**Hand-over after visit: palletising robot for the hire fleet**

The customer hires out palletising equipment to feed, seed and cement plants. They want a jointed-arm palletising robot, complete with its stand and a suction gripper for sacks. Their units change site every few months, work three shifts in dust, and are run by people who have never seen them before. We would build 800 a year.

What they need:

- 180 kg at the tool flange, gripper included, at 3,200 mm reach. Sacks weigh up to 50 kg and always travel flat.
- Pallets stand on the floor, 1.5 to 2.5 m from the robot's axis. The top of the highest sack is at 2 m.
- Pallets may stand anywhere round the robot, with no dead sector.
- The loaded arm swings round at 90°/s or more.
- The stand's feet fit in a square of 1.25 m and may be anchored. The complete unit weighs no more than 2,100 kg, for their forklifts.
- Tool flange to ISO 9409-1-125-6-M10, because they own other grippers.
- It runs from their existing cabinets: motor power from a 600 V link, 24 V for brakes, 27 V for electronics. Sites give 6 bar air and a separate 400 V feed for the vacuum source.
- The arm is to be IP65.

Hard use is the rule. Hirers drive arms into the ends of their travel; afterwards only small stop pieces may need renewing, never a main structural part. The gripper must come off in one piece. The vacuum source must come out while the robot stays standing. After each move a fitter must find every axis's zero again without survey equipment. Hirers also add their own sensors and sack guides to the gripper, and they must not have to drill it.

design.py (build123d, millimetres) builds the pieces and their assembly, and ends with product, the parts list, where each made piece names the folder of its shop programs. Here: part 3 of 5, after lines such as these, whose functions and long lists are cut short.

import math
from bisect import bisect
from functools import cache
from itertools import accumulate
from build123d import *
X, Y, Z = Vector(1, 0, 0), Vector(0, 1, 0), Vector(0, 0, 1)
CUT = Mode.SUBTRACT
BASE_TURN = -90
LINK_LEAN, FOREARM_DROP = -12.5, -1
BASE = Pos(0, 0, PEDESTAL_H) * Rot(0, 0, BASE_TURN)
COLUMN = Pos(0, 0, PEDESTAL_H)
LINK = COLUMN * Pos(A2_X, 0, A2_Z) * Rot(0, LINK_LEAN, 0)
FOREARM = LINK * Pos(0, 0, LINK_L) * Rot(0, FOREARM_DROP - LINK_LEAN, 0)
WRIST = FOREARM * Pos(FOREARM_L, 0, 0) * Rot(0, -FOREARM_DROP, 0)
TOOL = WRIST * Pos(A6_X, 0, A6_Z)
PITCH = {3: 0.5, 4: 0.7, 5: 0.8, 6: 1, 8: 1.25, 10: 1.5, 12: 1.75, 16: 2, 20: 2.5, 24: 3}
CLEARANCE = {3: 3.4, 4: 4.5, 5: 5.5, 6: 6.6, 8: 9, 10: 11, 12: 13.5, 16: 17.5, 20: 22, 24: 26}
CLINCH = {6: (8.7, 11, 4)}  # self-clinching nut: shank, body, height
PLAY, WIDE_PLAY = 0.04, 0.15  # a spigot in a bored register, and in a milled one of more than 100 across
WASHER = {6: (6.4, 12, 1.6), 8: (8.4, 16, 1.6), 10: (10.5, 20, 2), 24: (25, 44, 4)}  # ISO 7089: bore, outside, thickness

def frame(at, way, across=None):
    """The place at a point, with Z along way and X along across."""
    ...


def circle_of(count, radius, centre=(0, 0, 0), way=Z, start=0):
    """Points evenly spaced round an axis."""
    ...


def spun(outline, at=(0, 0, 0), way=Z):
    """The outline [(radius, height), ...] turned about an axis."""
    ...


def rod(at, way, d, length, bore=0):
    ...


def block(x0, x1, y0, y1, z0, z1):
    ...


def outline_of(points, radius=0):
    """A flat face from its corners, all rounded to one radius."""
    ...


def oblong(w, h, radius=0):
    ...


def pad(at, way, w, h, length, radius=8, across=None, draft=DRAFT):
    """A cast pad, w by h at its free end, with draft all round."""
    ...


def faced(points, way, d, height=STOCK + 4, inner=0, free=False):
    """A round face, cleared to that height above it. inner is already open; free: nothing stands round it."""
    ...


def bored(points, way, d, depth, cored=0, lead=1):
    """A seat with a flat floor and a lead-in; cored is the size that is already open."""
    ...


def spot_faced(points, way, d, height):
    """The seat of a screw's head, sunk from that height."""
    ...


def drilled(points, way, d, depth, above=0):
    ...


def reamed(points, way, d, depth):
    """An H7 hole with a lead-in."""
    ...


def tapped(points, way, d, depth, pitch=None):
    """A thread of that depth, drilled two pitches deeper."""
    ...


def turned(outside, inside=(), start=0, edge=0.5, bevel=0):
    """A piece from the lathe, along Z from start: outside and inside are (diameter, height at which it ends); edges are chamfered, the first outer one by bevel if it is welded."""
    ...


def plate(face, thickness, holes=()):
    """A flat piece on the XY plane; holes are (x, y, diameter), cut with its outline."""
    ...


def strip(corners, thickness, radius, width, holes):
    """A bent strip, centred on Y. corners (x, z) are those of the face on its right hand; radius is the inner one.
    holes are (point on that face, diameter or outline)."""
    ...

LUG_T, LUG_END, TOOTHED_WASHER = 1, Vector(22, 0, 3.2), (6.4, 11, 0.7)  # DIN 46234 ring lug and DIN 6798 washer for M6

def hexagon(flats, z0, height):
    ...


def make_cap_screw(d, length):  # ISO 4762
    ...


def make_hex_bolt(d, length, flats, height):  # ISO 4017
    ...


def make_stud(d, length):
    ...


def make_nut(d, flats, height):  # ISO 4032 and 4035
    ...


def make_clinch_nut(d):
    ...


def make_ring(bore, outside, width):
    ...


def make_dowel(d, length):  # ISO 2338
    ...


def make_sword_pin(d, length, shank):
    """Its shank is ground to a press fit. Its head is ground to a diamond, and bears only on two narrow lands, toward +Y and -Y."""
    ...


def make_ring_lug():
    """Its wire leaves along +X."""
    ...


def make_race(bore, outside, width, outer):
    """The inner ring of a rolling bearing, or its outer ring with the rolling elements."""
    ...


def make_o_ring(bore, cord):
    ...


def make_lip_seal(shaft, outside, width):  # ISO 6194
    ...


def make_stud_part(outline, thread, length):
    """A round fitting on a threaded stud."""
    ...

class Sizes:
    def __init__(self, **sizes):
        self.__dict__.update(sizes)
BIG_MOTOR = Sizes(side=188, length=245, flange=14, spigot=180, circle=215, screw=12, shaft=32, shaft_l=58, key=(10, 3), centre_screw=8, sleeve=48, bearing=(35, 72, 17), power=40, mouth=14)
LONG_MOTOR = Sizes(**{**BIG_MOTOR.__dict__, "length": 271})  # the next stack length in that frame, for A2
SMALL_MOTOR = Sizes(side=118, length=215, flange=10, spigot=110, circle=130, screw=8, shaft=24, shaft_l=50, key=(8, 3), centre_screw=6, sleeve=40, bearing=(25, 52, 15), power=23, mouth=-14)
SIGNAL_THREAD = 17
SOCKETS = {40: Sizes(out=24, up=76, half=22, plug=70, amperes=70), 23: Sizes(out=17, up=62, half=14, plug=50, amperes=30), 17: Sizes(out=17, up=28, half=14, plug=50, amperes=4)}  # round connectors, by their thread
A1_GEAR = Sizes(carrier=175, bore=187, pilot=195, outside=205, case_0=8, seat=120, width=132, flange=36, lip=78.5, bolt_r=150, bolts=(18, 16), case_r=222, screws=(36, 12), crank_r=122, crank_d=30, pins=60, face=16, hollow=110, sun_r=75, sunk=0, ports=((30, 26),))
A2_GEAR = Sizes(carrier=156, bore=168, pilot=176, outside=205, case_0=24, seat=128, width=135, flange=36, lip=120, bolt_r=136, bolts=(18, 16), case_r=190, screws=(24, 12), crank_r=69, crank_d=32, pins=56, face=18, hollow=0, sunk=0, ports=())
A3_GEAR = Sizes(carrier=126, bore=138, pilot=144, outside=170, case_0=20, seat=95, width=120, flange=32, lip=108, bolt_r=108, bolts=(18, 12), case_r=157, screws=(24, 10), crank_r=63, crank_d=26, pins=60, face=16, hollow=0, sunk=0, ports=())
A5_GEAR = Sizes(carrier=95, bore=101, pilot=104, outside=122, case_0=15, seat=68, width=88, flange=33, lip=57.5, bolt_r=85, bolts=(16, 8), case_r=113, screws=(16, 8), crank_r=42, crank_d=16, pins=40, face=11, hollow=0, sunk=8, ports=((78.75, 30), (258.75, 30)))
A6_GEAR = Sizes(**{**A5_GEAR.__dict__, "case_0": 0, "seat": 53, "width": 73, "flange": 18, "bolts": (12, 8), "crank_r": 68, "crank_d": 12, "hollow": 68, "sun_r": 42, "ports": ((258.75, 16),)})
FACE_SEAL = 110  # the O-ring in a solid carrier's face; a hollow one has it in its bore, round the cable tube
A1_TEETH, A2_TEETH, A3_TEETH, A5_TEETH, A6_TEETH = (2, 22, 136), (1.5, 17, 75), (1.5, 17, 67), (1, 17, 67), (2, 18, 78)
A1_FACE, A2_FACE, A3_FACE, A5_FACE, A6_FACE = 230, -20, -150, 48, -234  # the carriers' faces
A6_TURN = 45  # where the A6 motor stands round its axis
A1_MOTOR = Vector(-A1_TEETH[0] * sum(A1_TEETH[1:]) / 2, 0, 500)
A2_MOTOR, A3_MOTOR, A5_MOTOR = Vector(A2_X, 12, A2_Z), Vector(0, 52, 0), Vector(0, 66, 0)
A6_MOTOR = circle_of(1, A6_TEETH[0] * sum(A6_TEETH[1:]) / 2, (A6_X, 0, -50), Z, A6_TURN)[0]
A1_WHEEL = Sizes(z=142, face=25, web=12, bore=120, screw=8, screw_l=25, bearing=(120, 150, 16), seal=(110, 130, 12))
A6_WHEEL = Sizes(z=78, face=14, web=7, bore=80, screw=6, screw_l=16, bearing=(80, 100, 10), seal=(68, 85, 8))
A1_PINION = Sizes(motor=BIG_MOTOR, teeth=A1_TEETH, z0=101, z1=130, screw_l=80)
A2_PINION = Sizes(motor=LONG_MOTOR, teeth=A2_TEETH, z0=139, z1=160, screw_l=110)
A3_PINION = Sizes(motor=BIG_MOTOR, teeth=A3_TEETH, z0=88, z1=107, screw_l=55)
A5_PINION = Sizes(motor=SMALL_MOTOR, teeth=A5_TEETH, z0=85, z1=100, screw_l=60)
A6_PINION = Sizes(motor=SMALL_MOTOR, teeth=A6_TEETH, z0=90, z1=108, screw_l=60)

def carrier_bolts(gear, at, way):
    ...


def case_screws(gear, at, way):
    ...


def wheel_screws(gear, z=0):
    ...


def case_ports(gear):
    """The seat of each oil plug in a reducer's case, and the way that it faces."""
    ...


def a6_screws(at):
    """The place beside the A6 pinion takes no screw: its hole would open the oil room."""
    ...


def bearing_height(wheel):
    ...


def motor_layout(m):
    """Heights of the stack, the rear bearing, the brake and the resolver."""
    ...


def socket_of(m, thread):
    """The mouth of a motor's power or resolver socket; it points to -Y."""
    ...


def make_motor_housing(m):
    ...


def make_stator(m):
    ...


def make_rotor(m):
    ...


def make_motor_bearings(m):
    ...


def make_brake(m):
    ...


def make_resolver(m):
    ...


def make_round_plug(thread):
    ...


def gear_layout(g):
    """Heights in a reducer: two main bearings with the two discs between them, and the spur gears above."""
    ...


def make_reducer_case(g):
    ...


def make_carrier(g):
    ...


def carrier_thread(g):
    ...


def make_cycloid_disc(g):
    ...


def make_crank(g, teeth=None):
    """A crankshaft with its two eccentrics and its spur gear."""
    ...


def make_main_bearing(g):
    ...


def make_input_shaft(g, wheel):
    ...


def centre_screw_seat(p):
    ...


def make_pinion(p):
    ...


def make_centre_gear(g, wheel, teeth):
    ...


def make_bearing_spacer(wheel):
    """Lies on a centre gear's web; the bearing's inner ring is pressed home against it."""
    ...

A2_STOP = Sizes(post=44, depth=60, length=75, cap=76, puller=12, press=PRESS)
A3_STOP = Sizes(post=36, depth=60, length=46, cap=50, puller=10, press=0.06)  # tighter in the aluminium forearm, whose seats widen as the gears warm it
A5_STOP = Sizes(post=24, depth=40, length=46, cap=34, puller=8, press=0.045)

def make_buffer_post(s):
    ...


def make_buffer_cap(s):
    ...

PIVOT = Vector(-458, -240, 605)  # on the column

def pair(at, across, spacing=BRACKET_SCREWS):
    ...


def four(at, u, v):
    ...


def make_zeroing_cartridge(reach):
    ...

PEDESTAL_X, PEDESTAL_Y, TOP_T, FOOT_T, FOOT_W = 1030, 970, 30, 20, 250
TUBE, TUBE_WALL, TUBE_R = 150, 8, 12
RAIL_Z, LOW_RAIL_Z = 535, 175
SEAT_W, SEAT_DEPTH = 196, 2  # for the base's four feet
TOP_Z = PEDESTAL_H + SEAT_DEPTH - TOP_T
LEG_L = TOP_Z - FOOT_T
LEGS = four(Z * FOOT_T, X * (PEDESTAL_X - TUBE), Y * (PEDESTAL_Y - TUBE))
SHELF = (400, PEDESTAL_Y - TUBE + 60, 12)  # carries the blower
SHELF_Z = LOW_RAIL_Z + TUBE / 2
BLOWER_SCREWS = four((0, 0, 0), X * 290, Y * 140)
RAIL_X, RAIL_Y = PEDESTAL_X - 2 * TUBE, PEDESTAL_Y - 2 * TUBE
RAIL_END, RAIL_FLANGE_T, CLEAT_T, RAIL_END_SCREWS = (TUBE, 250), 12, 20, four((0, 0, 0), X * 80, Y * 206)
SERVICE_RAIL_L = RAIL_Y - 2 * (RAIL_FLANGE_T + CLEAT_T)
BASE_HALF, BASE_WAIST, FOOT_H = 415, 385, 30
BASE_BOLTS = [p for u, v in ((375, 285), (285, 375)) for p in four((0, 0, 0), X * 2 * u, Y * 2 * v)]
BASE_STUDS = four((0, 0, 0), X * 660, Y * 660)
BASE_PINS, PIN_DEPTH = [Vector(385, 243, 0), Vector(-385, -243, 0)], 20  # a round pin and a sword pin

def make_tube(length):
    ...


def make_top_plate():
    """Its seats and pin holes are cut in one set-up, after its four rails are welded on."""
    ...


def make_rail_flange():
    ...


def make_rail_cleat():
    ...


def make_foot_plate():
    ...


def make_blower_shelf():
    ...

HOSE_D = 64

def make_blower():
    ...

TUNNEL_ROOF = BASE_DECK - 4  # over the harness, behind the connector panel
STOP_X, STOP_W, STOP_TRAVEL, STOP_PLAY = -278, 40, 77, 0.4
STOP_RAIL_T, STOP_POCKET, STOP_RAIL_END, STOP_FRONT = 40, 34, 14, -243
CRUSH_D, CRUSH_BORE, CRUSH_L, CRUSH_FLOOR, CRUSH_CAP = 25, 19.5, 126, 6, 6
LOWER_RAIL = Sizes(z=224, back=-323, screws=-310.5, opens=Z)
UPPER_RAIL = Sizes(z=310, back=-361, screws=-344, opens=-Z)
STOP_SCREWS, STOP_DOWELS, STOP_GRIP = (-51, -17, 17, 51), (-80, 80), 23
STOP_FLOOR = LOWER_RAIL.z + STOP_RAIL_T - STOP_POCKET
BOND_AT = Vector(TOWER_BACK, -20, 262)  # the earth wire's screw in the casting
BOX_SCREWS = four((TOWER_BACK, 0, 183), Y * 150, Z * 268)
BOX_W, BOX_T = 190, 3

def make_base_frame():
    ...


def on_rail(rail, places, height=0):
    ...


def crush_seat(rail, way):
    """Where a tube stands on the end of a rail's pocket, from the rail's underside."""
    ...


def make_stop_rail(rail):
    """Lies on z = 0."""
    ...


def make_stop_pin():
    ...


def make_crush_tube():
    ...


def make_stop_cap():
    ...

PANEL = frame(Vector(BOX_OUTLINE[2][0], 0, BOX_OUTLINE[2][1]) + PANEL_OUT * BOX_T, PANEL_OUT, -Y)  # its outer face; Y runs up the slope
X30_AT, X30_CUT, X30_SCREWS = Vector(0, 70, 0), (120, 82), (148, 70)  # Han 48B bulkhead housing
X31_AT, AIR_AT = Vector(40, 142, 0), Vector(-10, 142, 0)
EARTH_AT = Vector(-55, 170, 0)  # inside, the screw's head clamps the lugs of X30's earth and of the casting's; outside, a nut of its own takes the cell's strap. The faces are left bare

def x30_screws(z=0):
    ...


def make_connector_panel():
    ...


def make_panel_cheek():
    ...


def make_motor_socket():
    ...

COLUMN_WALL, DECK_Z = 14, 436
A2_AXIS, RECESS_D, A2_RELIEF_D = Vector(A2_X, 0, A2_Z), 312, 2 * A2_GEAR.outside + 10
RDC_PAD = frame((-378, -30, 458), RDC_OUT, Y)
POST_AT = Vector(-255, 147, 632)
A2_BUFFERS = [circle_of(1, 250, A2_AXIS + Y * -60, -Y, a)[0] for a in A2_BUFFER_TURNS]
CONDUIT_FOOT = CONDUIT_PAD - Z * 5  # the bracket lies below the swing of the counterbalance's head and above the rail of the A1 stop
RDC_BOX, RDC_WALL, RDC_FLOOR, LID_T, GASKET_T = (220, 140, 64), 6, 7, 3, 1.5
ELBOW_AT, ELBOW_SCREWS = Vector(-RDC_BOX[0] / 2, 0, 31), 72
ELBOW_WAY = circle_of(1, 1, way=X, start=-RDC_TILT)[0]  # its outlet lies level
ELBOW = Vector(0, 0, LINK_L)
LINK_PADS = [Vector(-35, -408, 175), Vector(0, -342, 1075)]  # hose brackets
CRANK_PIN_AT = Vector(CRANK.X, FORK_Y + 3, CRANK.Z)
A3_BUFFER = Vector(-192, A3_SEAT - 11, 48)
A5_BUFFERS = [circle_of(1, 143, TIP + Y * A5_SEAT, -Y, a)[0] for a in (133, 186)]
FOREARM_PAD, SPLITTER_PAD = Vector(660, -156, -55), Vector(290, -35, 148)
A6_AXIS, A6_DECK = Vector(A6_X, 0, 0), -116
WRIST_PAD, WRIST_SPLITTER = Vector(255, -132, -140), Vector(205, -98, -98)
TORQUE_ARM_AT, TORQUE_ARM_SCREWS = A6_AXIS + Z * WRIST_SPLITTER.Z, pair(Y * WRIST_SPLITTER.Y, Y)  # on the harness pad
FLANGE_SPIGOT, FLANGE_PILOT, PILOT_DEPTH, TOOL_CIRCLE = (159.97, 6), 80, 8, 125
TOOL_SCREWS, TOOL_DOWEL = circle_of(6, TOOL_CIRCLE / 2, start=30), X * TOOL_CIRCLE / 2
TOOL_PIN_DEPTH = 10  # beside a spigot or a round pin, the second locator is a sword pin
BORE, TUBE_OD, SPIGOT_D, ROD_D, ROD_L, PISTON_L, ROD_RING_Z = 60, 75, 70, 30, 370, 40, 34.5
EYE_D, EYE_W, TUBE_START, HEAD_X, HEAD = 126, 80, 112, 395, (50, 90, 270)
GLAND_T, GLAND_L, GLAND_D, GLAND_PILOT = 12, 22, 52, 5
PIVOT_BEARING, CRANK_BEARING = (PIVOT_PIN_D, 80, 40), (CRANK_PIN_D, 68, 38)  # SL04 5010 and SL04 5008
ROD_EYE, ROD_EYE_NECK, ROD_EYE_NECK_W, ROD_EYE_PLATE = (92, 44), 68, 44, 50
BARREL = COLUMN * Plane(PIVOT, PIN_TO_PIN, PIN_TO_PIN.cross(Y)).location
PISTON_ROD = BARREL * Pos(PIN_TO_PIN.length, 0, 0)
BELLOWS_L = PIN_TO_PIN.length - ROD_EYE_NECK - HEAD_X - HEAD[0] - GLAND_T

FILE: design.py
def make_bellows():
    """One cuff grips the gland and the other the rod's end; its ten folds open from 80 to 303."""
    cuff, wall, r, R = GLAND_L - GLAND_T, 1.2, ROD_D / 2, GLAND_D / 2
    first, last = cuff + 5, BELLOWS_L - 8
    folds = [(36 if k % 2 else 20, first + (last - first) * k / 20) for k in range(21)]
    with BuildPart() as bellows:
        add(spun([(R - 0.3, 0), (R + 2, 0), (R + 2, cuff + 2), *((x + 2 * wall, z) for x, z in folds), (r + 2, last + wall), (r + 2, BELLOWS_L), (r - 0.3, BELLOWS_L), (r - 0.3, last),
                  *((x - 2 * wall, z) for x, z in folds[::-1]), (R - 0.3, cuff + 0.5)]))
    return bellows.part


# ---------------------------------------------------------------- hose and harness supports
BRACKET_T, BRACKET_LEG, BRACKET_HOLE, CLAMP_H = 5, 45, 62, 50
POST_T, POST_H, POST_HOLE = 8, 272, 36


def make_hose_bracket():
    with BuildPart() as bracket:
        strip([(-32, 0), (BRACKET_LEG, 0), (BRACKET_LEG, BRACKET_HOLE + 16)], BRACKET_T, BRACKET_T, 32, [(p, CLEARANCE[8]) for p in (*pair((0, 0, 0), X), (BRACKET_LEG, 0, BRACKET_HOLE))])
    return bracket.part


def make_hose_post():
    with BuildPart() as post:
        strip([(-30, 0), (POST_H, 0), (POST_H, POST_HOLE + 18)], POST_T, 15, 40, [(p, CLEARANCE[8]) for p in pair((0, 0, 0), X, 26)])
        drilled([(POST_H, 0, POST_HOLE)], X, CLEARANCE[8], POST_T + 1)
    return post.part


def make_pipe_clamp(d, height):
    """Its boss stands on the origin; the hose runs along Y."""
    with BuildPart() as clamp:
        add([rod((0, -12, height), Y, d + 7, 24), block(-d / 2 - 16, d / 2 + 16, -10, 10, height - 4, height + 4), rod((0, 0, 0), Z, 16, height - d / 2)])
        add([rod((way * (d / 2 + 10.5), 0, height - 9), Z, 9, 18) for way in (-1, 1)])
        add([rod((0, -12, height), Y, d + 1, 24), rod((0, 0, 0), Z, 8, 13)], mode=CUT)
    return clamp.part


CONDUIT_ARM, CONDUIT_REACH, CONDUIT_SCREWS = 28, 104, 40

def make_conduit_bracket():
    with BuildPart() as bracket:
        strip([(-18, 0), (CONDUIT_ARM, 0), (CONDUIT_ARM, CONDUIT_REACH + 16)], BRACKET_T, BRACKET_T, 70, [(p, CLEARANCE[8]) for p in (*pair((0, 0, 0), Y, CONDUIT_SCREWS), (CONDUIT_ARM, 0, CONDUIT_REACH))])
    return bracket.part


# The harness crosses A1 between two clamps, each on a conduit bracket. From the one in the base it hangs in a loop behind the pedestal's top rails,
# and rises loose on the axis, through the cable tube, to the one in the column
HARNESS_D, HARNESS_CLAMP_H, INSERT_L, LANE_R = 60, 56, 30, 18
DROP_R, LOOP_R, LOOP_Z, ARCH_R = 80, 85, -65, 62  # the bend behind the lower clamp, the loop and the height of its middle, and the bend over the upper clamp
LOOP_TURN, UPPER_TURN = 6, 10  # about A1: the lower bracket clears the tunnel's wall, and a driver passes the motor's well to the upper one
LOWER_CLAMP_X = -2 * LOOP_R - DROP_R - INSERT_L / 2
LOWER_SEAT = Rot(0, 0, LOOP_TURN) * frame((LOWER_CLAMP_X, CONDUIT_ARM + HARNESS_CLAMP_H, TUNNEL_ROOF), -Z, -Y)
UPPER_SEAT = Rot(0, 0, UPPER_TURN) * frame((0, CONDUIT_ARM + HARNESS_CLAMP_H, DECK_Z), Z, -Y)
LANES = {"A3": (15, Vector()), **{line: (d, circle_of(1, LANE_R, start=angle)[0]) for line, d, angle in (
    ("A2", 15, 0), ("A1", 15, 60), ("A5", 12, 120), ("A6", 12, 170), ("air", 10, 220), ("tool", 8, 265), ("data", 8, 305))}}  # each line's size and place in the bundle


def bracket_holes(seat):
    return [(seat * Pos(p)).position for p in pair((0, 0, 0), Y, CONDUIT_SCREWS)]


def make_harness_insert():
    """Its clamp squeezes it onto the lines, which run along Z."""
    with BuildPart() as insert:
        with BuildSketch() as section_:
            Circle(HARNESS_D / 2 + 1.5)
            for d, lane in LANES.values():
                with Locations(lane):
                    Circle(d / 2, mode=CUT)
        extrude(section_.sketch, INSERT_L / 2, both=True)
    return insert.part


WRIST_CONDUIT_D, HOLDER_H = 42, 38


def make_conduit_holder():
    """The conduit runs along X."""
    with BuildPart() as holder:
        add([pad((0, 0, 0), Z, 26, 26, HOLDER_H, 4, draft=0), rod((-13, 0, HOLDER_H), X, WRIST_CONDUIT_D + 10, 26)])
        add([rod((-13, 0, HOLDER_H), X, WRIST_CONDUIT_D + 1, 26), rod((0, 0, 0), Z, CLEARANCE[8], 6), rod(Z * 6, Z, 15, 60)], mode=CUT)
    return holder.part


SPLITTER_Y, SPLITTER_PLATE_T, SPLITTER = -180, 6, (64, 62, 60)


def make_splitter_plate():
    with BuildPart() as support:
        plate(outline_of([(-30, 38), (-30, SPLITTER_Y + 50), (-54, SPLITTER_Y + 26), (-54, SPLITTER_Y - 32), (54, SPLITTER_Y - 32), (54, SPLITTER_Y + 26), (30, SPLITTER_Y + 50), (30, 38)], 8),
              SPLITTER_PLATE_T, [(0, p.Y, CLEARANCE[8]) for p in pair((0, 0, 0), Y, 44)])
        tapped(pair((0, SPLITTER_Y, SPLITTER_PLATE_T), X, 84), Z, 6, SPLITTER_PLATE_T + 2)
    return support.part


def make_splitter():
    with BuildPart() as splitter:
        add([pad((0, 0, 0), Z, 100, 24, 5, 6, draft=0), pad((0, 0, 0), Z, *SPLITTER, 10, draft=0)])
        fillet(splitter.faces().sort_by(Axis.Z)[-1].edges(), 8)
        drilled(pair(Z * 5, X, 84), Z, CLEARANCE[6], 5)
    return splitter.part


# ---------------------------------------------------------------- suction gripper, from the tool flange
ADAPTER_T, FRAME_X, FRAME_Y, FRAME_BOTTOM, ROOF_T, SIDE_T, APRON_H = 20, 270, 306, -430, 20, 12, 64
ROOF_Z = -ADAPTER_T - ROOF_T
# The adapter stays on the flange. The gripper comes off it as a unit, by six screws that stand clear of the lift cylinder
ADAPTER_D, ADAPTER_GRIP, ADAPTER_R, ADAPTER_SPIGOT = 258, 9.5, 115, 6
ADAPTER_SCREWS, ADAPTER_DOWELS = [p for k, p in enumerate(circle_of(8, ADAPTER_R)) if k % 4], circle_of(2, ADAPTER_R)
PROFILE, PROFILE_X, SLOT_DEPTH = (40, 80), (-470, 420), 12
PROFILE_Y = FRAME_Y / 2 - PROFILE[0] / 2
ROOF_SCREWS, APRON_SCREWS = [(x, -ADAPTER_T - ROOF_T / 2) for x in (-90, 0, 90)], [(way * (FRAME_X - SIDE_T) / 2, ROOF_Z - z) for way in (-1, 1) for z in (16, 48)]
PROFILE_SCREWS = [(x, FRAME_BOTTOM + z) for x in (-112, 112) for z in (20, 60)]
BAR_W, BAR_T, BARS = 40, 15, (-146, -40, 40)  # the first carries the terminal box, the others the lift cylinder
LIFT_BODY, LIFT_STROKE, LIFT_RODS, LIFT_SCREWS = (200, 90, 345), 300, 156, four((0, 0, 0), X * 2 * BARS[2], Y * 32)
LIFT_PLATE_Z, LIFT_PLATE_T = -492, 20
DUCT, DUCT_X = (270, 100, 80), -70
CUP_D, CUP_H, CUP_T, CUP_SCREWS = 310, 92, 3, four((0, 0, 0), X * 110, Y * 36)
CUP_Z = LIFT_PLATE_Z - DUCT[2]
CUP_PLATE, CUP_PLATE_SCREWS, CUP_SEAL = (240, 8), [p for k, p in enumerate(circle_of(8, 105)) if k % 4], (70, 1.2)  # a plate backs the crown inside, and the gasket lies in a recess
VALVE_W, VALVE_X = 90, DUCT_X + DUCT[0]
VALVE_OUTLET = X * (VALVE_W + 34)
DUCT_AXIS = LIFT_PLATE_Z - DUCT[2] / 2
VALVE_SCREWS = four((VALVE_X, 0, DUCT_AXIS), Y * 72, Z * 60)
SENSOR_AT = Vector(DUCT_X, 0, DUCT_AXIS)
SOLENOID_AT, CAMERA_AT, CAMERA_L, CAMERA_FOOT, CAMERA_ARM_T = (-20, -150), (-95, -180), 320, 55, 8
TERMINAL_AT, TERMINAL_BOX, TERMINAL_SCREWS = Vector(BARS[0], 0, FRAME_BOTTOM), (76, 170, 130), pair((0, 0, 0), Y, 140)

# A slip ring with a rotary air union stands in the hollow A6, so that no tool line twists. Its rotor is piloted and screwed on the adapter; its housing rides
# on the unit's own bearings, and an arm on the swing frame holds its pin in a rubber bush, which takes up the run-out
SLIP_RING_D, SLIP_RING_L, SLIP_RING_SHAFT, SLIP_RING_FLANGE, SLIP_RING_PILOT = 54, 143, (30, 130), 14, (32, 3)
SLIP_RING_SCREWS, SLIP_RING_THREAD = circle_of(4, 22, start=45), 11
AIR_PORT, SIGNAL_IN, SIGNAL_OUT, PORT_STUB = Vector(), X * -17, X * -10, (14, 14)
TORQUE_PIN_AT, TORQUE_PIN, TORQUE_ARM_W, TORQUE_ARM_EYE, BUSH_COLLAR = Y * -22, (6, 12), 22, 12, (16, 2)


def make_slip_ring_rotor():
    with BuildPart() as rotor:
        add([rod((0, 0, 0), -Z, SLIP_RING_PILOT[0] - PLAY, SLIP_RING_PILOT[1]), rod((0, 0, 0), Z, SLIP_RING_D, SLIP_RING_FLANGE), rod((0, 0, 0), Z, *SLIP_RING_SHAFT)])
        chamfer(rotor.faces().sort_by(Axis.Z)[0].edges(), 0.5)
        add([rod(p, Z, 4, SLIP_RING_THREAD) for p in SLIP_RING_SCREWS], mode=CUT)
    return rotor.part


def make_slip_ring_housing():
    """On its top stand the air line's push-in fitting, the cable's gland and the torque pin."""
    top = Z * SLIP_RING_L
    with BuildPart() as housing:
        add([rod(top, -Z, SLIP_RING_D, SLIP_RING_L - SLIP_RING_FLANGE - 1), rod(top + TORQUE_PIN_AT, Z, *TORQUE_PIN)])
        chamfer(housing.faces().sort_by(Axis.Z)[-1].edges(), 1)
        add([rod(top + p, Z, *PORT_STUB) for p in (AIR_PORT, SIGNAL_IN)])
        add(rod((0, 0, 0), Z, SLIP_RING_SHAFT[0] + 0.1, SLIP_RING_SHAFT[1] + 1), mode=CUT)
    return housing.part


def make_torque_arm():
    end = TORQUE_ARM_SCREWS[0]
    with BuildPart() as arm:
        plate(oblong(TORQUE_ARM_W, (TORQUE_PIN_AT - end).length + TORQUE_ARM_W, 8).moved(Pos((TORQUE_PIN_AT + end) / 2)), BRACKET_T,
              [(0, TORQUE_PIN_AT.Y, TORQUE_ARM_EYE), *((0, p.Y, CLEARANCE[6]) for p in TORQUE_ARM_SCREWS)])
    return arm.part


def make_torque_bush():
    """Its collar lies under the arm, so it cannot come out."""
    with BuildPart() as bush:
        add([rod((0, 0, 0), Z, TORQUE_ARM_EYE + 0.5, BRACKET_T), rod((0, 0, 0), -Z, *BUSH_COLLAR)])
        add(rod(Z * BRACKET_T, -Z, TORQUE_PIN[0] - 0.5, BRACKET_T + BUSH_COLLAR[1]), mode=CUT)
    return bush.part


def make_tool_adapter():
    top = ADAPTER_T + ADAPTER_SPIGOT
    with BuildPart() as adapter:
        turned([(ADAPTER_D, ADAPTER_T), (FLANGE_PILOT - PLAY, top)], [(SLIP_RING_PILOT[0], top)])
        drilled([p + Z * top for p in SLIP_RING_SCREWS], Z, CLEARANCE[4], top + 1)
        reamed([TOOL_DOWEL + Z * ADAPTER_T], Z, 10, ADAPTER_T + 1)
        heads = [p + Z * (ADAPTER_T - ADAPTER_GRIP) for p in TOOL_SCREWS]
        spot_faced(heads, -Z, 17.5, ADAPTER_T - ADAPTER_GRIP)
        drilled(heads, -Z, CLEARANCE[10], ADAPTER_GRIP + 1)
        tapped(ADAPTER_SCREWS, -Z, 10, ADAPTER_T + 3)
        reamed(ADAPTER_DOWELS, -Z, 10, TOOL_PIN_DEPTH)
    return adapter.part


def make_gripper_roof():
    with BuildPart() as roof:
        plate(oblong(FRAME_X, FRAME_Y), ROOF_T, [(0, 0, 54)])
        drilled([p + Z * ROOF_T for p in ADAPTER_SCREWS], Z, CLEARANCE[10], ROOF_T + 1)
        reamed([p + Z * ROOF_T for p in ADAPTER_DOWELS], Z, 10, ROOF_T + 1)
        for way in (-1, 1):
            tapped([(x, way * FRAME_Y / 2, ROOF_T / 2) for x, _ in ROOF_SCREWS], Y * way, 8, 20)
    return roof.part


def make_gripper_side():
    """Lies with the gripper's z along Y; both sides have all holes."""
    with BuildPart() as side:
        plate(oblong(FRAME_X, -FRAME_BOTTOM - ADAPTER_T, 3).moved(Pos(0, (FRAME_BOTTOM - ADAPTER_T) / 2)), SIDE_T)
        drilled([(*p, SIDE_T) for p in ROOF_SCREWS + PROFILE_SCREWS], Z, CLEARANCE[8], SIDE_T + 1)
        drilled([(*p, SIDE_T) for p in APRON_SCREWS], Z, CLEARANCE[6], SIDE_T + 1)
        tapped(pair((*SOLENOID_AT, SIDE_T), Y, 36) + pair((CAMERA_AT[0], CAMERA_AT[1] + CAMERA_FOOT, SIDE_T), Y), Z, 6, SIDE_T + 2)
    return side.part


def make_gripper_apron():
    with BuildPart() as apron:
        plate(oblong(FRAME_Y, APRON_H), SIDE_T)
        for way in (-1, 1):
            tapped(pair((way * FRAME_Y / 2, 0, SIDE_T / 2), Y, 32), X * way, 6, 16)
        tapped([Z * SIDE_T], Z, 6, SIDE_T + 2)  # the front one takes the holder of the coiled air line
    return apron.part


HOLDER_REACH = 40


def make_line_holder():
    """The line runs along Y."""
    with BuildPart() as holder:
        add([rod((0, 0, 0), -Z, 6, 10), hexagon(12, 0, 5), rod((0, 0, 0), Z, 8, HOLDER_REACH), rod((0, -14, HOLDER_REACH), Y, 13, 28)])
        add(rod((0, -14, HOLDER_REACH), Y, 6.1, 28), mode=CUT)
    return holder.part


def make_cross_bar():
    with BuildPart() as bar:
        plate(oblong(BAR_W, FRAME_Y, 3), BAR_T)
        drilled(pair(Z * BAR_T, Y, 2 * PROFILE_Y), Z, CLEARANCE[8], BAR_T + 1)
        drilled([(0, p.Y, BAR_T) for p in LIFT_SCREWS[:2]], Z, CLEARANCE[10], BAR_T + 1)
        drilled([p + Z * BAR_T for p in TERMINAL_SCREWS], Z, CLEARANCE[6], BAR_T + 1)
    return bar.part


def profile_section():
    """40 x 80 with six slots of size 8: the outline, and the one hollow in its middle."""
    w, h = PROFILE
    slot = [(-4, 0), (-4, 4), (-10, 4), (-10, 7), (-5, SLOT_DEPTH), (5, SLOT_DEPTH), (10, 7), (10, 4), (4, 4), (4, 0)]
    half = [(u, v - h / 2) for u, v in slot] + [(w / 2, -h / 2)] + [(w / 2 - v, mid + u) for mid in (-h / 4, h / 4) for u, v in slot] + [(w / 2, h / 2)]
    return half + [(-x, -y) for x, y in half], [[(-16, -6), (-6, -12), (6, -12), (16, -6), (16, 6), (6, 12), (-6, 12), (-16, 6)]]


def make_profile():
    outline, hollows = profile_section()
    with BuildPart() as profile:
        with BuildSketch() as section_:
            Polygon(*outline, align=None)
            for hollow in hollows:
                Polygon(*hollow, align=None, mode=CUT)
        extrude(section_.sketch, PROFILE_X[1] - PROFILE_X[0])
    return profile.part


def make_slot_nut():
    """Under the lips of a slot that runs along X; the profile's face is z = 0."""
    with BuildPart() as nut:
        add(Solid.extrude(outline_of([(-9, -4), (-9, -6.5), (-4.5, -11), (4.5, -11), (9, -6.5), (9, -4), (3.8, -4), (3.8, -2), (-3.8, -2), (-3.8, -4)]).moved(frame(X * -11, X)), X * 22))
        add(rod((0, 0, 0), -Z, 8, 12), mode=CUT)
    return nut.part


def make_lift_body():
    w, t, h = LIFT_BODY
    with BuildPart() as body:
        add(pad((0, 0, 0), Z, w, t, h, 6, draft=0))
        add([rod(p, Z, 28.1, h) for p in pair((0, 0, 0), X, LIFT_RODS)] + [rod((0, 0, 0), Z, 25.1, 14), rod(Z * 14, Z, 63, LIFT_STROKE + 20)], mode=CUT)
        add([rod(p, Z, 10, 22) for p in LIFT_SCREWS], mode=CUT)
    return body.part


def make_lift_slide():
    w, t, h = LIFT_BODY
    top, piston = LIFT_PLATE_Z - FRAME_BOTTOM, LIFT_STROKE + 14
    with BuildPart() as slide:
        add(pad(Z * top, Z, w - 2, t - 2, LIFT_PLATE_T, 6, draft=0))
        add([rod(p, Z, 28, h - top - 1) for p in pair(Z * top, X, LIFT_RODS)] + [rod(Z * top, Z, 25, piston - top), rod(Z * piston, Z, 62.9, 20)])
        add([rod(p + Z * top, Z, 10, LIFT_PLATE_T) for p in duct_screws()], mode=CUT)
        add([rod(p + Z * top, Z, 18, LIFT_PLATE_T) for p in LIFT_SCREWS], mode=CUT)  # for the key
    return slide.part


def duct_screws():
    return four((0, 0, 0), X * 60, Y * 72)


def make_suction_duct():
    w, t, h = DUCT
    with BuildPart() as duct:
        add(block(DUCT_X, DUCT_X + w, -t / 2, t / 2, CUP_Z, LIFT_PLATE_Z))
        bored([Z * CUP_Z], -Z, 50, h - 16, lead=0)
        spot_faced([p + Z * (LIFT_PLATE_Z - 18) for p in duct_screws()], -Z, 17.5, h - 18)
        drilled([p + Z * (LIFT_PLATE_Z - 18) for p in duct_screws()], -Z, CLEARANCE[10], 19)
        faced([Z * (CUP_Z + CUP_SEAL[1])], -Z, *CUP_SEAL)
        tapped([p + Z * CUP_Z for p in CUP_SCREWS], -Z, 8, 22)
        bored([(VALVE_X, 0, DUCT_AXIS)], X, 48, VALVE_X, lead=0)
        tapped(VALVE_SCREWS, X, 6, 14)
        tapped(pair(SENSOR_AT, Z, 40), -X, 4, 10)
        drilled([SENSOR_AT], -X, 5, -DUCT_X - 23)  # to the vacuum switch
    return duct.part


CUP_CORNER, CUP_HOLE, CUP_FLARE = 25, 50, 4


def make_suction_cup():
    """Spun; its crown lies on z = 0 and it opens toward +Z."""
    r, slope = CUP_D / 2 - CUP_T, math.tan(math.radians(CUP_FLARE))
    with BuildPart() as cup:
        with BuildSketch(Plane.XZ) as half:
            with BuildLine() as inside:
                FilletPolyline((CUP_HOLE / 2, CUP_T), (r - slope * (CUP_H - CUP_T), CUP_T), (r, CUP_H), radius=CUP_CORNER)
            add(Face(min((inside.wire().offset_2d(CUP_T, side=side) for side in (Side.LEFT, Side.RIGHT)), key=lambda w: w.bounding_box().min.Y)))
        revolve(half.sketch, Axis.Z)
        drilled([p + Z * CUP_T for p in CUP_SCREWS], Z, CLEARANCE[8], CUP_T + 1)
        drilled([p + Z * CUP_T for p in CUP_PLATE_SCREWS], Z, CLEARANCE[6], CUP_T + 1)
    return cup.part


def make_cup_plate():
    d, t = CUP_PLATE
    with BuildPart() as backing:
        plate(Face(Wire.make_circle(d / 2)), t, [(0, 0, CUP_HOLE), *((p.X, p.Y, CLEARANCE[8]) for p in CUP_SCREWS)])
        tapped([p + Z * t for p in CUP_PLATE_SCREWS], Z, 6, t + 2)
    return backing.part


def make_cup_gasket():
    with BuildPart() as gasket:
        plate(Face(Wire.make_circle(CUP_SEAL[0] / 2 - 0.1)), GASKET_T, [(0, 0, CUP_HOLE + 2)])
    return gasket.part


def make_cup_lip():
    r = CUP_D / 2
    with BuildPart() as lip:
        add(spun([(r - 0.8, CUP_H - 10), (r + 4, CUP_H - 10), (r + 10, CUP_H + 8), (r - 8, CUP_H + 8), (r - 8, CUP_H - 10), (r - CUP_T - 0.5, CUP_H - 10), (r - CUP_T + 0.15, CUP_H), (r - 0.15, CUP_H)]))
    return lip.part


def make_vacuum_valve():
    """On the duct's end face, which is the YZ plane; the hose spigot points forward, well above the cup's lip."""
    middle = X * VALVE_W / 2
    with BuildPart() as valve:
        add([pad((0, 0, 0), X, VALVE_W, 80, VALVE_W, 5, draft=0), rod(VALVE_OUTLET, -X, HOSE_D - 6, 40), rod(middle, Z, 60, 130)])
        add(rod(VALVE_OUTLET, -X, 48, VALVE_OUTLET.X), mode=CUT)
        drilled([Vector(VALVE_W, p.Y, p.Z - DUCT_AXIS) for p in VALVE_SCREWS], X, CLEARANCE[6], VALVE_W)
    return valve.part


def make_case(w, h, t, holes, d, tapped_depth=0):
    """A bought unit in a plain case on z = 0, with through holes, or with threads in its underside."""
    with BuildPart() as case:
        add(pad((0, 0, 0), Z, w, h, t, 4, draft=0))
        fillet(case.faces().sort_by(Axis.Z)[-1].edges(), 2)
        add([rod(p, Z, d if tapped_depth else CLEARANCE[d], tapped_depth or t) for p in holes], mode=CUT)
    return case.part


CAMERA_SCREWS = pair((0, 0, CAMERA_L - 140), Z, 160)


def make_camera_arm():
    """Its foot lies along X on the gripper's side, and its arm stands out along Z."""
    with BuildPart() as arm:
        strip([(-CAMERA_FOOT - 27, 0), (0, 0), (0, CAMERA_L)], CAMERA_ARM_T, 12, 70, [(p, CLEARANCE[6]) for p in pair(X * -CAMERA_FOOT, X) + CAMERA_SCREWS])
    return arm.part


# ---------------------------------------------------------------- parts list
ORANGE, BLACK, GREY, DARK = "#ec4a10 paint", "#17171a paint", "#b4bcc0 paint", "#232326 paint"
# The foundry solution-treats and ages the A356 castings (T6), and 42CrMo4 comes quenched and tempered; their steps leave that out
# Plates, strips, profiles and castings that are too long or too heavy for the tumbler have their cut edges broken 0.3 by hand before they are coated
IRON, A356, S235, S355, C45, GEAR_STEEL, ALUMINIUM = "ductile iron", "aluminium A356", "mild steel S235", "structural steel S355", "steel C45", "case-hardening steel 16MnCr5", "aluminium 6061-T6"
BLACKENED = "blackened steel"
DC01, ALLOY_STEEL, SHEET_ALUMINIUM, NBR = "steel DC01", "alloy steel 42CrMo4", "aluminium 5052-H32", "rubber NBR"
PIECES, BODIES, FITTED = {}, {"base": []}, {}
WORLD = Location()


def on(body, place, points=((0, 0, 0),), way=Z, across=None, tag=""):
    """Places on a body: one at each point, with the piece's Z along way."""
    return body, tag, [place * frame(p, way, across) for p in points]


def copies(name, shape, entry, sets):
    PIECES[name], placed = entry, []
    for body, tag, places in sets:
        for place in places:
            placed.append(place * shape)
            BODIES.setdefault(body, []).append(f"{name}-{len(placed)}")
            FITTED.setdefault(name, []).append((f"{name}-{len(placed)}", tag, place))
    return placed


def made(name, shape, material, finish, *sets):
    return copies(name, shape, {"folder": name.lower().replace(" ", "_"), "material": material, "finish": finish}, sets)


def bought(name, shape, what, material, finish, grams, *sets, threads=()):
    return copies(name, shape, {"bought": what, "material": material, "finish": finish, "grams": grams, **({"threads": list(threads)} if threads else {})}, sets)


def standard(name, shape, what, *sets, finish=None):
    return copies(name, shape, {"bought": what, **({"finish": finish} if finish else {})}, sets)


def washers(name, d, *sets, finish=None):
    return standard(name, make_ring(*WASHER[d]), f"ISO7089 M{d}", *sets, finish=finish)


def screws(name, d, length, *sets):
    return copies(name, make_cap_screw(d, length), {"bought": f"ISO4762 M{d}x{length}", "finish": BLACKENED}, sets)


def thread(points, way, d, depth, pitch=None, male=False):
    """Threads of a bought part, from each point against way."""
    return [{"male": male, "d": d, "pitch": pitch or PITCH[d], "from": list(Vector(p)), "to": list(Vector(p) - way * depth)} for p in points]


def fitting(name, outline, d, length, pitch, what, material, finish, grams, *sets):
    return bought(name, make_stud_part(outline, d, length), what, material, finish, grams, *sets, threads=thread([(0, 0, 0)], Z, d, length, pitch, True))


# An axis: its reducer and motor with their places, the bodies that carry the carrier, the case and the motor, and its first stage.
A6_WAY = circle_of(1, 1, start=A6_TURN)[0]
AXES = {
    "A1": Sizes(gear=A1_GEAR, at=BASE * frame(Z * A1_FACE, Z), carrier="base", case="column", holder="column", pinion=A1_PINION, wheel=A1_WHEEL, wheel_turn=180 / A1_TEETH[2] - BASE_TURN, case_turn=-BASE_TURN,
                motor=COLUMN * frame(A1_MOTOR, -Z, X), rotor=COLUMN * frame(A1_MOTOR, -Z, X)),
    "A2": Sizes(gear=A2_GEAR, at=COLUMN * frame(A2_AXIS + Y * A2_FACE, -Y), carrier="column", case="link arm", holder="column", pinion=A2_PINION, wheel=None, case_turn=-LINK_LEAN,
                motor=COLUMN * frame(A2_MOTOR, -Y, -Z), rotor=COLUMN * frame(A2_MOTOR, -Y)),
    "A3": Sizes(gear=A3_GEAR, at=LINK * frame(ELBOW + Y * A3_FACE, Y), carrier="link arm", case="forearm", holder="forearm", pinion=A3_PINION, wheel=None, case_turn=FOREARM_DROP - LINK_LEAN,
                motor=FOREARM * frame(A3_MOTOR, -Y, X), rotor=LINK * frame(ELBOW + A3_MOTOR, -Y)),
    "A5": Sizes(gear=A5_GEAR, at=WRIST * frame(Y * A5_FACE, -Y), carrier="wrist", case="forearm", holder="wrist", pinion=A5_PINION, wheel=None, case_turn=-FOREARM_DROP,
                motor=WRIST * frame(A5_MOTOR, -Y, Z), rotor=WRIST * frame(A5_MOTOR, -Y)),
    "A6": Sizes(gear=A6_GEAR, at=WRIST * frame(A6_AXIS + Z * A6_FACE, Z), carrier="tool", case="wrist", holder="wrist", pinion=A6_PINION, wheel=A6_WHEEL, wheel_turn=A6_TURN + 180 / A6_TEETH[2], case_turn=0,
                motor=WRIST * frame(A6_MOTOR, -Z, Z.cross(A6_WAY)), rotor=WRIST * frame(A6_MOTOR, -Z, -A6_WAY)),
}
MAIN_AXES, WRIST_AXES = ("A1", "A2", "A3"), ("A5", "A6")
MOTORS = {"Main": (BIG_MOTOR, ("A1", "A3"), 27, 5.7), "Shoulder": (LONG_MOTOR, ("A2",), 36, 6.8), "Wrist": (SMALL_MOTOR, WRIST_AXES, 9, 2.5)}  # sizes, axes, N m held at rest, kW
REDUCER_PARTS, MOTOR_PARTS = ("case", "carrier", "main bearing", "output seal", "O-ring", "carrier O-ring", "disc", "crank", "input shaft"), ("housing", "stator", "rotor", "bearing", "brake", "resolver")


def case_place(a):
    return a.at * Rot(0, 0, a.case_turn)


def wheel_place(a):
    return a.at * Rot(0, 0, a.wheel_turn)


def crank_places(a):
    """Each spur gear is turned into mesh with the pinion."""
    _, small, large = a.pinion.teeth
    return [a.at * Pos(p) * Rot(0, 0, 120 * k * (1 + small / large) + 180 + 180 / large) for k, p in enumerate(gear_layout(a.gear).cranks)]


def reducer(axis, part):
    """One part of an axis's reducer."""
    a = AXES[axis]
    g, at = a.gear, gear_layout(a.gear)
    shape, sets, threads = {
        "case": lambda: (make_reducer_case(g), [on(a.case, case_place(a))], [t for p, way in case_ports(g) for t in thread([p], way, 10, 12, 1)]),
        "carrier": lambda: (make_carrier(g), [on(a.carrier, a.at)], thread(carrier_bolts(g, (0, 0, 0), Z), -Z, g.bolts[1], carrier_thread(g))),
        "main bearing": lambda: (make_main_bearing(g), [on(a.case, a.at, [Z * z for z in at.bearings])], ()),
        "output seal": lambda: (make_lip_seal(2 * g.carrier, 2 * g.bore, 10), [on(a.case, a.at, [Z * (g.case_0 + 12)], -Z)], ()),
        "O-ring": lambda: (make_o_ring(2 * g.pilot - 3.2, 2), [on(a.case, a.at, [Z * (g.seat + 3.4)])], ()),
        "carrier O-ring": lambda: (make_o_ring(g.hollow - 1 if g.hollow else FACE_SEAL, 2), [on(a.carrier, a.at, [Z * (4 if g.hollow else 0.5)])], ()),
        "disc": lambda: (make_cycloid_disc(g), [on(a.carrier, a.at, [Z * z for z in at.discs])], ()),
        "crank": lambda: (make_crank(g), [on(a.carrier, a.at, at.cranks)], ()) if a.wheel else (make_crank(g, a.pinion.teeth), [on(f"{axis} crank {k + 1}", p) for k, p in enumerate(crank_places(a))], ()),
        "input shaft": lambda: (make_input_shaft(g, a.wheel), [on(f"{axis} input", wheel_place(a))], thread(wheel_screws(g, a.wheel.z), Z, a.wheel.screw, a.wheel.screw_l - a.wheel.web + 1)),
    }[part]()
    material, finish, density = ("rubber FKM", "black rubber", 1.8) if part.endswith(("seal", "O-ring")) else ("bearing steel 100Cr6", "steel", 7.8) if part != "case" else (IRON, ORANGE, 7.1)
    what = f"{'hollow ' * bool(a.wheel)}cycloidal reducer for {axis}, {2 * g.outside} across, {g.pins} pins, with main bearings"
    return bought(f"{axis} reducer {part}", shape, what, material, finish, math.ceil(shape.volume * density / 1000), *sets, threads=threads)


def motor(size, part):
    """One part of the motors of one size."""
    m, axes, torque, kw = MOTORS[size]
    what = f"AC servomotor 400 V {kw} kW, {torque} Nm, up to 4,600 rpm, with shaft seal, 24 V brake and resolver"
    make, material, finish, grams = {"housing": (make_motor_housing, ALUMINIUM, BLACK, (6200, 6900, 2100)), "stator": (make_stator, "electrical steel M270-35A", "copper", (11500, 14200, 3000)), "rotor": (make_rotor, "alloy steel 42CrMo4", "steel", (7000, 8400, 2400)),
                                     "bearing": (make_motor_bearings, "bearing steel 100Cr6", "steel", (290, 290, 130)), "brake": (make_brake, C45, "steel", (3200, 3200, 900)), "resolver": (make_resolver, "electrical steel M270-35A", "steel", (160, 160, 160))}[part]
    points = [Z * (-4 - m.bearing[2]), Z * motor_layout(m).rear] if part == "bearing" else [(0, 0, 0)]
    sets = [on(f"{axis} rotor", AXES[axis].rotor, tag=axis) if part == "rotor" else on(AXES[axis].holder, AXES[axis].motor, points, tag=axis) for axis in axes]
    threads = {"rotor": thread([Z * m.shaft_l], Z, m.centre_screw, 24),
               "housing": [t for d in (m.power, SIGNAL_THREAD) for t in thread([socket_of(m, d)], Y, d, 10, 1, True)]}.get(part, ())
    return bought(f"{size} motor {part}", make(m), what, material, finish, grams[list(MOTORS).index(size)], *sets, threads=threads)


def pinion(axis):
    return made(f"{axis} pinion", make_pinion(AXES[axis].pinion), GEAR_STEEL, "steel", on(f"{axis} rotor", AXES[axis].rotor))


def pinion_screw(axis):
    p = AXES[axis].pinion
    return screws(f"{axis} pinion screw", p.motor.centre_screw, p.screw_l, on(f"{axis} rotor", AXES[axis].rotor, [Z * centre_screw_seat(p)]))


def on_motors(axes, points, way):
    return [on(AXES[axis].holder, AXES[axis].motor, points(AXES[axis].pinion.motor), way, tag=axis) for axis in axes]


def motor_ring(name, axes, m):
    return bought(name, make_o_ring(m.spigot - 0.3, 1.5), f"O-ring {m.spigot} x 1.5", "rubber FKM", "black rubber", 2, *on_motors(axes, lambda m: [Z * 0.6], Z))


def motor_plug(name, d, axes):
    return bought(name, make_round_plug(d), f"keyed M{d} round plug, {SOCKETS[d].amperes} A", "brass C360", "nickel", d * d // 6, *on_motors(axes, lambda m: [socket_of(m, d)], -Y), threads=thread([(0, 0, 0)], -Z, d, 10, 1))


def on_case(axis):
    a = AXES[axis]
    heads = Z * (a.gear.case_0 + a.gear.sunk)
    return on(a.case, case_place(a), a6_screws(heads) if axis == "A6" else case_screws(a.gear, heads, Z), -Z, tag=axis)


def in_ports():
    return [on(a.case, case_place(a), [p], way, tag=axis) for axis, a in AXES.items() for p, way in case_ports(a.gear)]


def on_carrier(axis, grip):
    a = AXES[axis]
    return on(a.carrier, a.at, carrier_bolts(a.gear, Z * -grip, Z), -Z)


def centre_gear(axis):
    a = AXES[axis]
    return made(f"{axis} centre gear", make_centre_gear(a.gear, a.wheel, a.pinion.teeth), GEAR_STEEL, "steel", on(f"{axis} input", wheel_place(a), [Z * a.wheel.z]))


def centre_gear_screws(axis):
    a = AXES[axis]
    return screws(f"{axis} centre gear screw", a.wheel.screw, a.wheel.screw_l, on(f"{axis} input", wheel_place(a), wheel_screws(a.gear, a.wheel.z + a.wheel.web)))


def bearing_spacer(axis):
    a = AXES[axis]
    return made(f"{axis} bearing spacer", make_bearing_spacer(a.wheel), S355, BLACKENED, on(f"{axis} input", a.at, [Z * (a.wheel.z + a.wheel.web)]))


def race(name, sizes, what, grams, outer, place):
    return bought(f"{name} {'outer' if outer else 'inner'} ring", make_race(*sizes, outer), f"{what}, {sizes[0]} x {sizes[1]} x {sizes[2]}", "bearing steel 100Cr6", "steel", grams, place)


def centre_race(axis, number, grams, outer):
    a = AXES[axis]
    return race(f"{axis} centre bearing", a.wheel.bearing, f"ball bearing {number}", grams, outer, on(a.case if outer else f"{axis} input", a.at, [Z * bearing_height(a.wheel)]))


def tube_seal(axis):
    a = AXES[axis]
    shaft, outside, width = a.wheel.seal
    return bought(f"{axis} tube seal", make_lip_seal(*a.wheel.seal), f"radial lip seal {shaft} x {outside} x {width}", "rubber FKM", "black rubber", shaft // 2, on(a.case, a.at, [Z * (bearing_height(a.wheel) + a.wheel.bearing[2])]))


BUFFERS = {"A2": (A2_STOP, "column", COLUMN, A2_BUFFERS, -Y), "A3": (A3_STOP, "forearm", FOREARM, [A3_BUFFER], -Y), "A5": (A5_STOP, "forearm", FOREARM, A5_BUFFERS, Y)}


def buffer(axis, part):
    """The post or the sleeve of an axis's end stops."""
    s, body, place, points, way = BUFFERS[axis]
    name, seats = f"{axis} buffer {part}", on(body, place, points, way)
    if part == "post":
        return made(name, make_buffer_post(s), ALLOY_STEEL, BLACKENED, seats)
    cap = make_buffer_cap(s)
    return bought(name, cap, f"closed polyurethane sleeve {s.cap} x {s.post}, 90 Shore A", "TPU", "white plastic", round(cap.volume * 1.2 / 1000), seats)


def cartridge(name, reach, *sets):
    what = f"gauge cartridge M16x1.5 with cap and sprung feeler, reach {reach}"
    return bought(name, make_zeroing_cartridge(reach), what, "stainless steel 303", "stainless steel", 60 + reach // 3, *sets, threads=thread([(0, 0, 0)], Z, 16, 12, 1.5, True))


# Places that several lines share.
TOP_RAIL_Z = TOP_Z - TUBE / 2
LONG_RAILS = [(-RAIL_X / 2, way * LEGS[-1].Y, z) for z in (LOW_RAIL_Z, RAIL_Z, TOP_RAIL_Z) for way in (-1, 1)]

SERVICE_AT, *SHORT_RAILS = [(way * LEGS[-1].X, -RAIL_Y / 2, z) for z in (RAIL_Z, TOP_RAIL_Z) for way in (-1, 1)]
RAIL_ENDS = [frame((SERVICE_AT[0], way * RAIL_Y / 2, RAIL_Z), Y * -way) for way in (-1, 1)]
BLOWER = Pos(0, 0, SHELF_Z + SHELF[2])
STOP_RAILS = (LOWER_RAIL, UPPER_RAIL)
CRUSH_TUBES = [BASE * frame(crush_seat(rail, way) + Z * rail.z, Y * -way) for rail in STOP_RAILS for way in (-1, 1)]
EARTH, BOND = BASE * PANEL * frame(EARTH_AT - Z * (BOX_T + CLINCH[6][2]), -Z), BASE * frame(BOND_AT, -X, Y)
EARTH_LUGS = [EARTH * Rot(0, 0, 90), EARTH * Pos(Z * LUG_T), BOND * Pos(Z * TOOTHED_WASHER[2])]
RDC = COLUMN * RDC_PAD * Pos(Z * GASKET_T)
CONDUIT_ELBOW = RDC * frame(ELBOW_AT, -X, ELBOW_WAY)
KEEPER = LINK * frame(CRANK_PIN_AT, -Y, X)
PIVOT_END = COLUMN * frame(PIVOT - Y * PIVOT_BEARING[2] / 2, -Y)
EYE = PISTON_ROD * frame(Y * -ROD_EYE_PLATE / 2, Y, -X)
GLAND = BARREL * frame(X * (HEAD_X + HEAD[0]), X, Y)
PISTON = PISTON_ROD * frame(X * (8 - ROD_EYE_NECK - ROD_L - PISTON_L), X)
BRACKETS = [("link arm", LINK * frame(p, -Y, X), 1) for p in LINK_PADS] + [("forearm", FOREARM * frame(FOREARM_PAD, -Y, -Z), -1), ("wrist", WRIST * frame(WRIST_PAD, -Y, Z), -1)]  # 1: the clamp is outside the leg
POST, CONDUIT_BRACKET = COLUMN * frame(POST_AT, Y, Z), COLUMN * frame(CONDUIT_FOOT, -Y, Z)
HOSE_CLAMPS = [("column", POST * frame((POST_H, 0, POST_HOLE), X, Y))] + [(body, place * frame((BRACKET_LEG - BRACKET_T * (side < 0), 0, BRACKET_HOLE), X * side, Z)) for body, place, side in BRACKETS]
CONDUIT_CLAMP, CONDUIT_CLAMP_H = CONDUIT_BRACKET * frame((CONDUIT_ARM, 0, CONDUIT_REACH), X, Z), 44
HARNESS_BRACKETS = {"base": BASE * LOWER_SEAT, "column": COLUMN * UPPER_SEAT}
HARNESS_CLAMPS = {body: HARNESS_BRACKETS[body] * frame((CONDUIT_ARM, 0, CONDUIT_REACH), X, across) for body, across in (("base", Z), ("column", Y))}
# Both inserts are turned alike on their links, so that the lines lie untwisted with A1 in the middle of its range.
HARNESS_INSERTS = {"base": BASE * Rot(0, 0, LOOP_TURN) * frame((LOWER_CLAMP_X, 0, TUNNEL_ROOF - CONDUIT_REACH), X, -Z), "column": COLUMN * Rot(0, 0, LOOP_TURN) * Pos(Z * (DECK_Z + CONDUIT_REACH))}
SLIP_RING, TORQUE_ARM = TOOL * Pos(Z * ADAPTER_SPIGOT), WRIST * Pos(TORQUE_ARM_AT)
SPLITTERS = [("forearm", FOREARM * Pos(SPLITTER_PAD + Vector(0, SPLITTER_Y, SPLITTER_PLATE_T))), ("wrist", WRIST * Pos(WRIST_SPLITTER))]
CAMERA_ARM = TOOL * frame((CAMERA_AT[0], FRAME_Y / 2 + SIDE_T, CAMERA_AT[1]), Y, -Z)
SOLENOID = TOOL * frame((SOLENOID_AT[0], -FRAME_Y / 2 - SIDE_T, SOLENOID_AT[1]), -Y)
LIFT, CUP, VALVE, SENSOR = TOOL * Pos(Z * FRAME_BOTTOM), TOOL * frame(Z * CUP_Z, -Z), TOOL * Pos(VALVE_X, 0, DUCT_AXIS), TOOL * frame(SENSOR_AT, -X, Z)
LINE_HOLDER = TOOL * frame((FRAME_X / 2, 0, ROOF_Z - APRON_H / 2), X)
BAR_SCREWS = [p for x in BARS for p in pair((x, 0, FRAME_BOTTOM), Y, 2 * PROFILE_Y)]
ROTARY_UNIT = "slip ring with rotary air union, 54 across, on ball bearings: one passage for 8 mm line, 10 bar; 2 rings 24 V 5 A and 6 for the field bus; 250 rpm, IP65"
LIFT_CYLINDER = f"guided pneumatic cylinder 63 x {LIFT_STROKE}, 6 bar"


def on_sides(points, out=SIDE_T):
    """On both sides of the gripper, at points (x, z), that far outside its frame."""
    return [on("tool", TOOL, [(x, way * (FRAME_Y / 2 + out), z) for x, z in points], Y * way, tag="side") for way in (-1, 1)]


if __name__ == "__main__":
    assembly = Compound(children=[
        *made("Foot plate", make_foot_plate(), S235, GREY, on("base", WORLD, [(p.X, p.Y, 0) for p in LEGS])),  # Foot plate
        *made("Pedestal leg", make_tube(LEG_L), S235, GREY, *[on("base", WORLD, [p], Z, X * -p.Y) for p in LEGS]),  # Pedestal leg
        *made("Long rail", make_tube(RAIL_X), S235, GREY, on("base", WORLD, LONG_RAILS, X, -Y)),  # Long rail
        *made("Short rail", make_tube(RAIL_Y), S235, GREY, on("base", WORLD, SHORT_RAILS, Y, X)),  # Short rail
        *made("Rail cleat", make_rail_cleat(), S235, GREY, *[on("base", end) for end in RAIL_ENDS]),  # Rail cleat
        *made("Rail flange", make_rail_flange(), S235, GREY, *[on("base", end, [Z * CLEAT_T]) for end in RAIL_ENDS]),  # Rail flange
        *made("Service rail", make_tube(SERVICE_RAIL_L), S235, GREY, on("base", WORLD, [(SERVICE_AT[0], -SERVICE_RAIL_L / 2, RAIL_Z)], Y, X)),  # Service rail
        *screws("Service rail screw", 12, 30, *[on("base", end, [p + Z * (CLEAT_T + RAIL_FLANGE_T) for p in RAIL_END_SCREWS]) for end in RAIL_ENDS]),  # Service rail screw
        *made("Blower shelf", make_blower_shelf(), S235, GREY, on("base", WORLD, [Z * SHELF_Z])),  # Blower shelf
        *made("Top plate", make_top_plate(), S355, GREY, on("base", BASE, [Z * (SEAT_DEPTH - TOP_T)])),  # Top plate
        *bought("Blower", make_blower(), "side channel blower 400 V 3 kW, with inlet filter, winding thermostat and relief valve at 0.25 bar of vacuum", "aluminium A380", "#1c5aa8 paint", 45000, on("base", BLOWER)),  # Blower
        *screws("Blower screw", 12, 20, on("base", BLOWER, [p + Z * 8 for p in BLOWER_SCREWS])),  # Blower screw
        *made("Base frame", make_base_frame(), IRON, DARK, on("base", BASE)),  # Base frame
        *standard("Base pin", make_dowel(20, 45), "ISO2338 20x45", on("base", BASE, [BASE_PINS[0] - Z * (PIN_DEPTH - 0.5)])),  # Base pin
        *bought("Sword pin", make_sword_pin(20, 45, PIN_DEPTH), "flat-sided dowel pin 20 n6 / g6 x 45, hardened and ground", ALLOY_STEEL, "steel", 85, on("base", BASE, [BASE_PINS[1] - Z * (PIN_DEPTH - 0.5)], Z, BASE_PINS[0])),  # Sword pin
        *washers("Base washer", 24, on("base", BASE, [p + Z * FOOT_H for p in BASE_BOLTS], tag="bolt"), on("base", BASE, [p + Z * FOOT_H for p in BASE_STUDS], tag="stud"), finish=BLACKENED),  # Base washer
        *standard("Base bolt", make_hex_bolt(24, 60, 36, 15), "ISO4017 M24x60", on("base", BASE, [p + Z * (FOOT_H + WASHER[24][2]) for p in BASE_BOLTS]), finish=BLACKENED),  # Base bolt
        *standard("Base stud", make_stud(24, 100), "ROD M24x100", on("base", BASE, [p + Z * (100 + SEAT_DEPTH - TOP_T) for p in BASE_STUDS]), finish=BLACKENED),  # Base stud
        *standard("Base nut", make_nut(24, 36, 21.5), "ISO4032 M24", on("base", BASE, [p + Z * (FOOT_H + WASHER[24][2]) for p in BASE_STUDS]), finish=BLACKENED),  # Base nut
        *made("Lower stop rail", make_stop_rail(LOWER_RAIL), S355, BLACKENED, on("base", BASE, [Z * LOWER_RAIL.z])),  # Lower stop rail
        *made("Upper stop rail", make_stop_rail(UPPER_RAIL), S355, BLACKENED, on("base", BASE, [Z * UPPER_RAIL.z])),  # Upper stop rail
        *standard("Stop dowel", make_dowel(16, 40), "ISO2338 16x40", *[on("base", BASE, on_rail(rail, STOP_DOWELS, -19.5), tag=str(k)) for k, rail in enumerate(STOP_RAILS)]),  # Stop dowel
        *made("Stop pin", make_stop_pin(), ALLOY_STEEL, BLACKENED, on("stop", BASE, [(STOP_X, 0, STOP_FLOOR + 0.1)])),  # Stop pin
        *made("Crush tube", make_crush_tube(), S235, "zinc steel", *[on("base", place, tag=str(k)) for k, place in enumerate(CRUSH_TUBES)]),  # Crush tube
        *bought("Stop cap", make_stop_cap(), "polyurethane buffer plug 25 x 6, 90 Shore A", "TPU", "white plastic", 6, *[on("base", place, [Z * CRUSH_L], tag=str(k)) for k, place in enumerate(CRUSH_TUBES)]),  # Stop cap
        *screws("Crush tube screw", 6, 20, *[on("base", place, [Z * -STOP_RAIL_END], -Z, tag=str(k)) for k, place in enumerate(CRUSH_TUBES)]),  # Crush tube screw
        *screws("Stop screw", 10, 40, *[on("base", BASE, on_rail(rail, STOP_SCREWS, STOP_GRIP), tag=str(k)) for k, rail in enumerate(STOP_RAILS)]),  # Stop screw
        *made("Connector panel", make_connector_panel(), DC01, DARK, on("base", BASE)),  # Connector panel
        *made("Panel cheek", make_panel_cheek(), DC01, DARK, on("base", BASE, [Y * -BOX_W / 2, Y * (BOX_W / 2 + BOX_T)], -Y)),  # Panel cheek
        *screws("Panel screw", 6, 12, on("base", BASE, [p - X * BOX_T for p in BOX_SCREWS], -X)),  # Panel screw
        *bought("Motor socket X30", make_motor_socket(), "heavy-duty connector Han 48B, bulkhead housing with modules, 1000 V 70 A", "aluminium A380", "grey paint", 950, on("base", BASE * PANEL, [X30_AT])),  # Motor socket X30
        *screws("Socket screw", 6, 12, on("base", BASE * PANEL, x30_screws(5))),  # Socket screw
        *standard("Socket nut", make_clinch_nut(6), "CLINCH M6", on("base", BASE * PANEL, x30_screws(-BOX_T), -Z)),  # Socket nut
        *fitting("Data socket X31", [(14, 0), (14, 4), (11.5, 4), (11.5, 22)], 20, 14, 1, "keyed M23 data socket, 17 poles, 27 V 4 A", "brass C360", "nickel", 50, on("base", BASE * PANEL, [X31_AT])),  # Data socket X31
        *standard("Data socket nut", make_nut(20, 30, 10), "ISO4035 M20x1", on("base", BASE * PANEL, [X31_AT - Z * BOX_T], -Z)),  # Data socket nut
        *fitting("Air inlet", [(11, 0), (11, 5), (8, 5), (8, 20)], 16, 12, 1, "push-in bulkhead fitting for 10 mm air line", "brass C360", "nickel", 30, on("base", BASE * PANEL, [AIR_AT])),  # Air inlet
        *standard("Air inlet nut", make_nut(16, 24, 8), "ISO4035 M16x1", on("base", BASE * PANEL, [AIR_AT - Z * BOX_T], -Z)),  # Air inlet nut
        *bought("Earth lug", make_ring_lug(), "ring cable lug DIN 46234, M6, 6 mm2", "copper", "tin", 2, *[on("base", place, tag=tag) for place, tag in zip(EARTH_LUGS, ("socket", "panel", "base"))]),  # Earth lug
        *bought("Toothed washer", make_ring(*TOOTHED_WASHER), "toothed washer DIN 6798 A 6.4", "spring steel", "zinc steel", 0.3, on("base", EARTH, [Z * 2 * LUG_T], tag="panel"), on("base", BASE * PANEL, [EARTH_AT + Z * WASHER[6][2]], tag="strap"), on("base", BOND, tag="base")),  # Toothed washer
        *screws("Earth screw", 6, 25, on("base", EARTH, [Z * (2 * LUG_T + TOOTHED_WASHER[2])])),  # Earth screw
        *washers("Strap washer", 6, on("base", BASE * PANEL, [EARTH_AT])),  # Strap washer
        *standard("Strap nut", make_nut(6, 10, 5.2), "ISO4032 M6", on("base", BASE * PANEL, [EARTH_AT + Z * (WASHER[6][2] + TOOTHED_WASHER[2])])),  # Strap nut
        *screws("Bond screw", 6, 10, on("base", BOND, [Z * (LUG_T + TOOTHED_WASHER[2])])),  # Bond screw
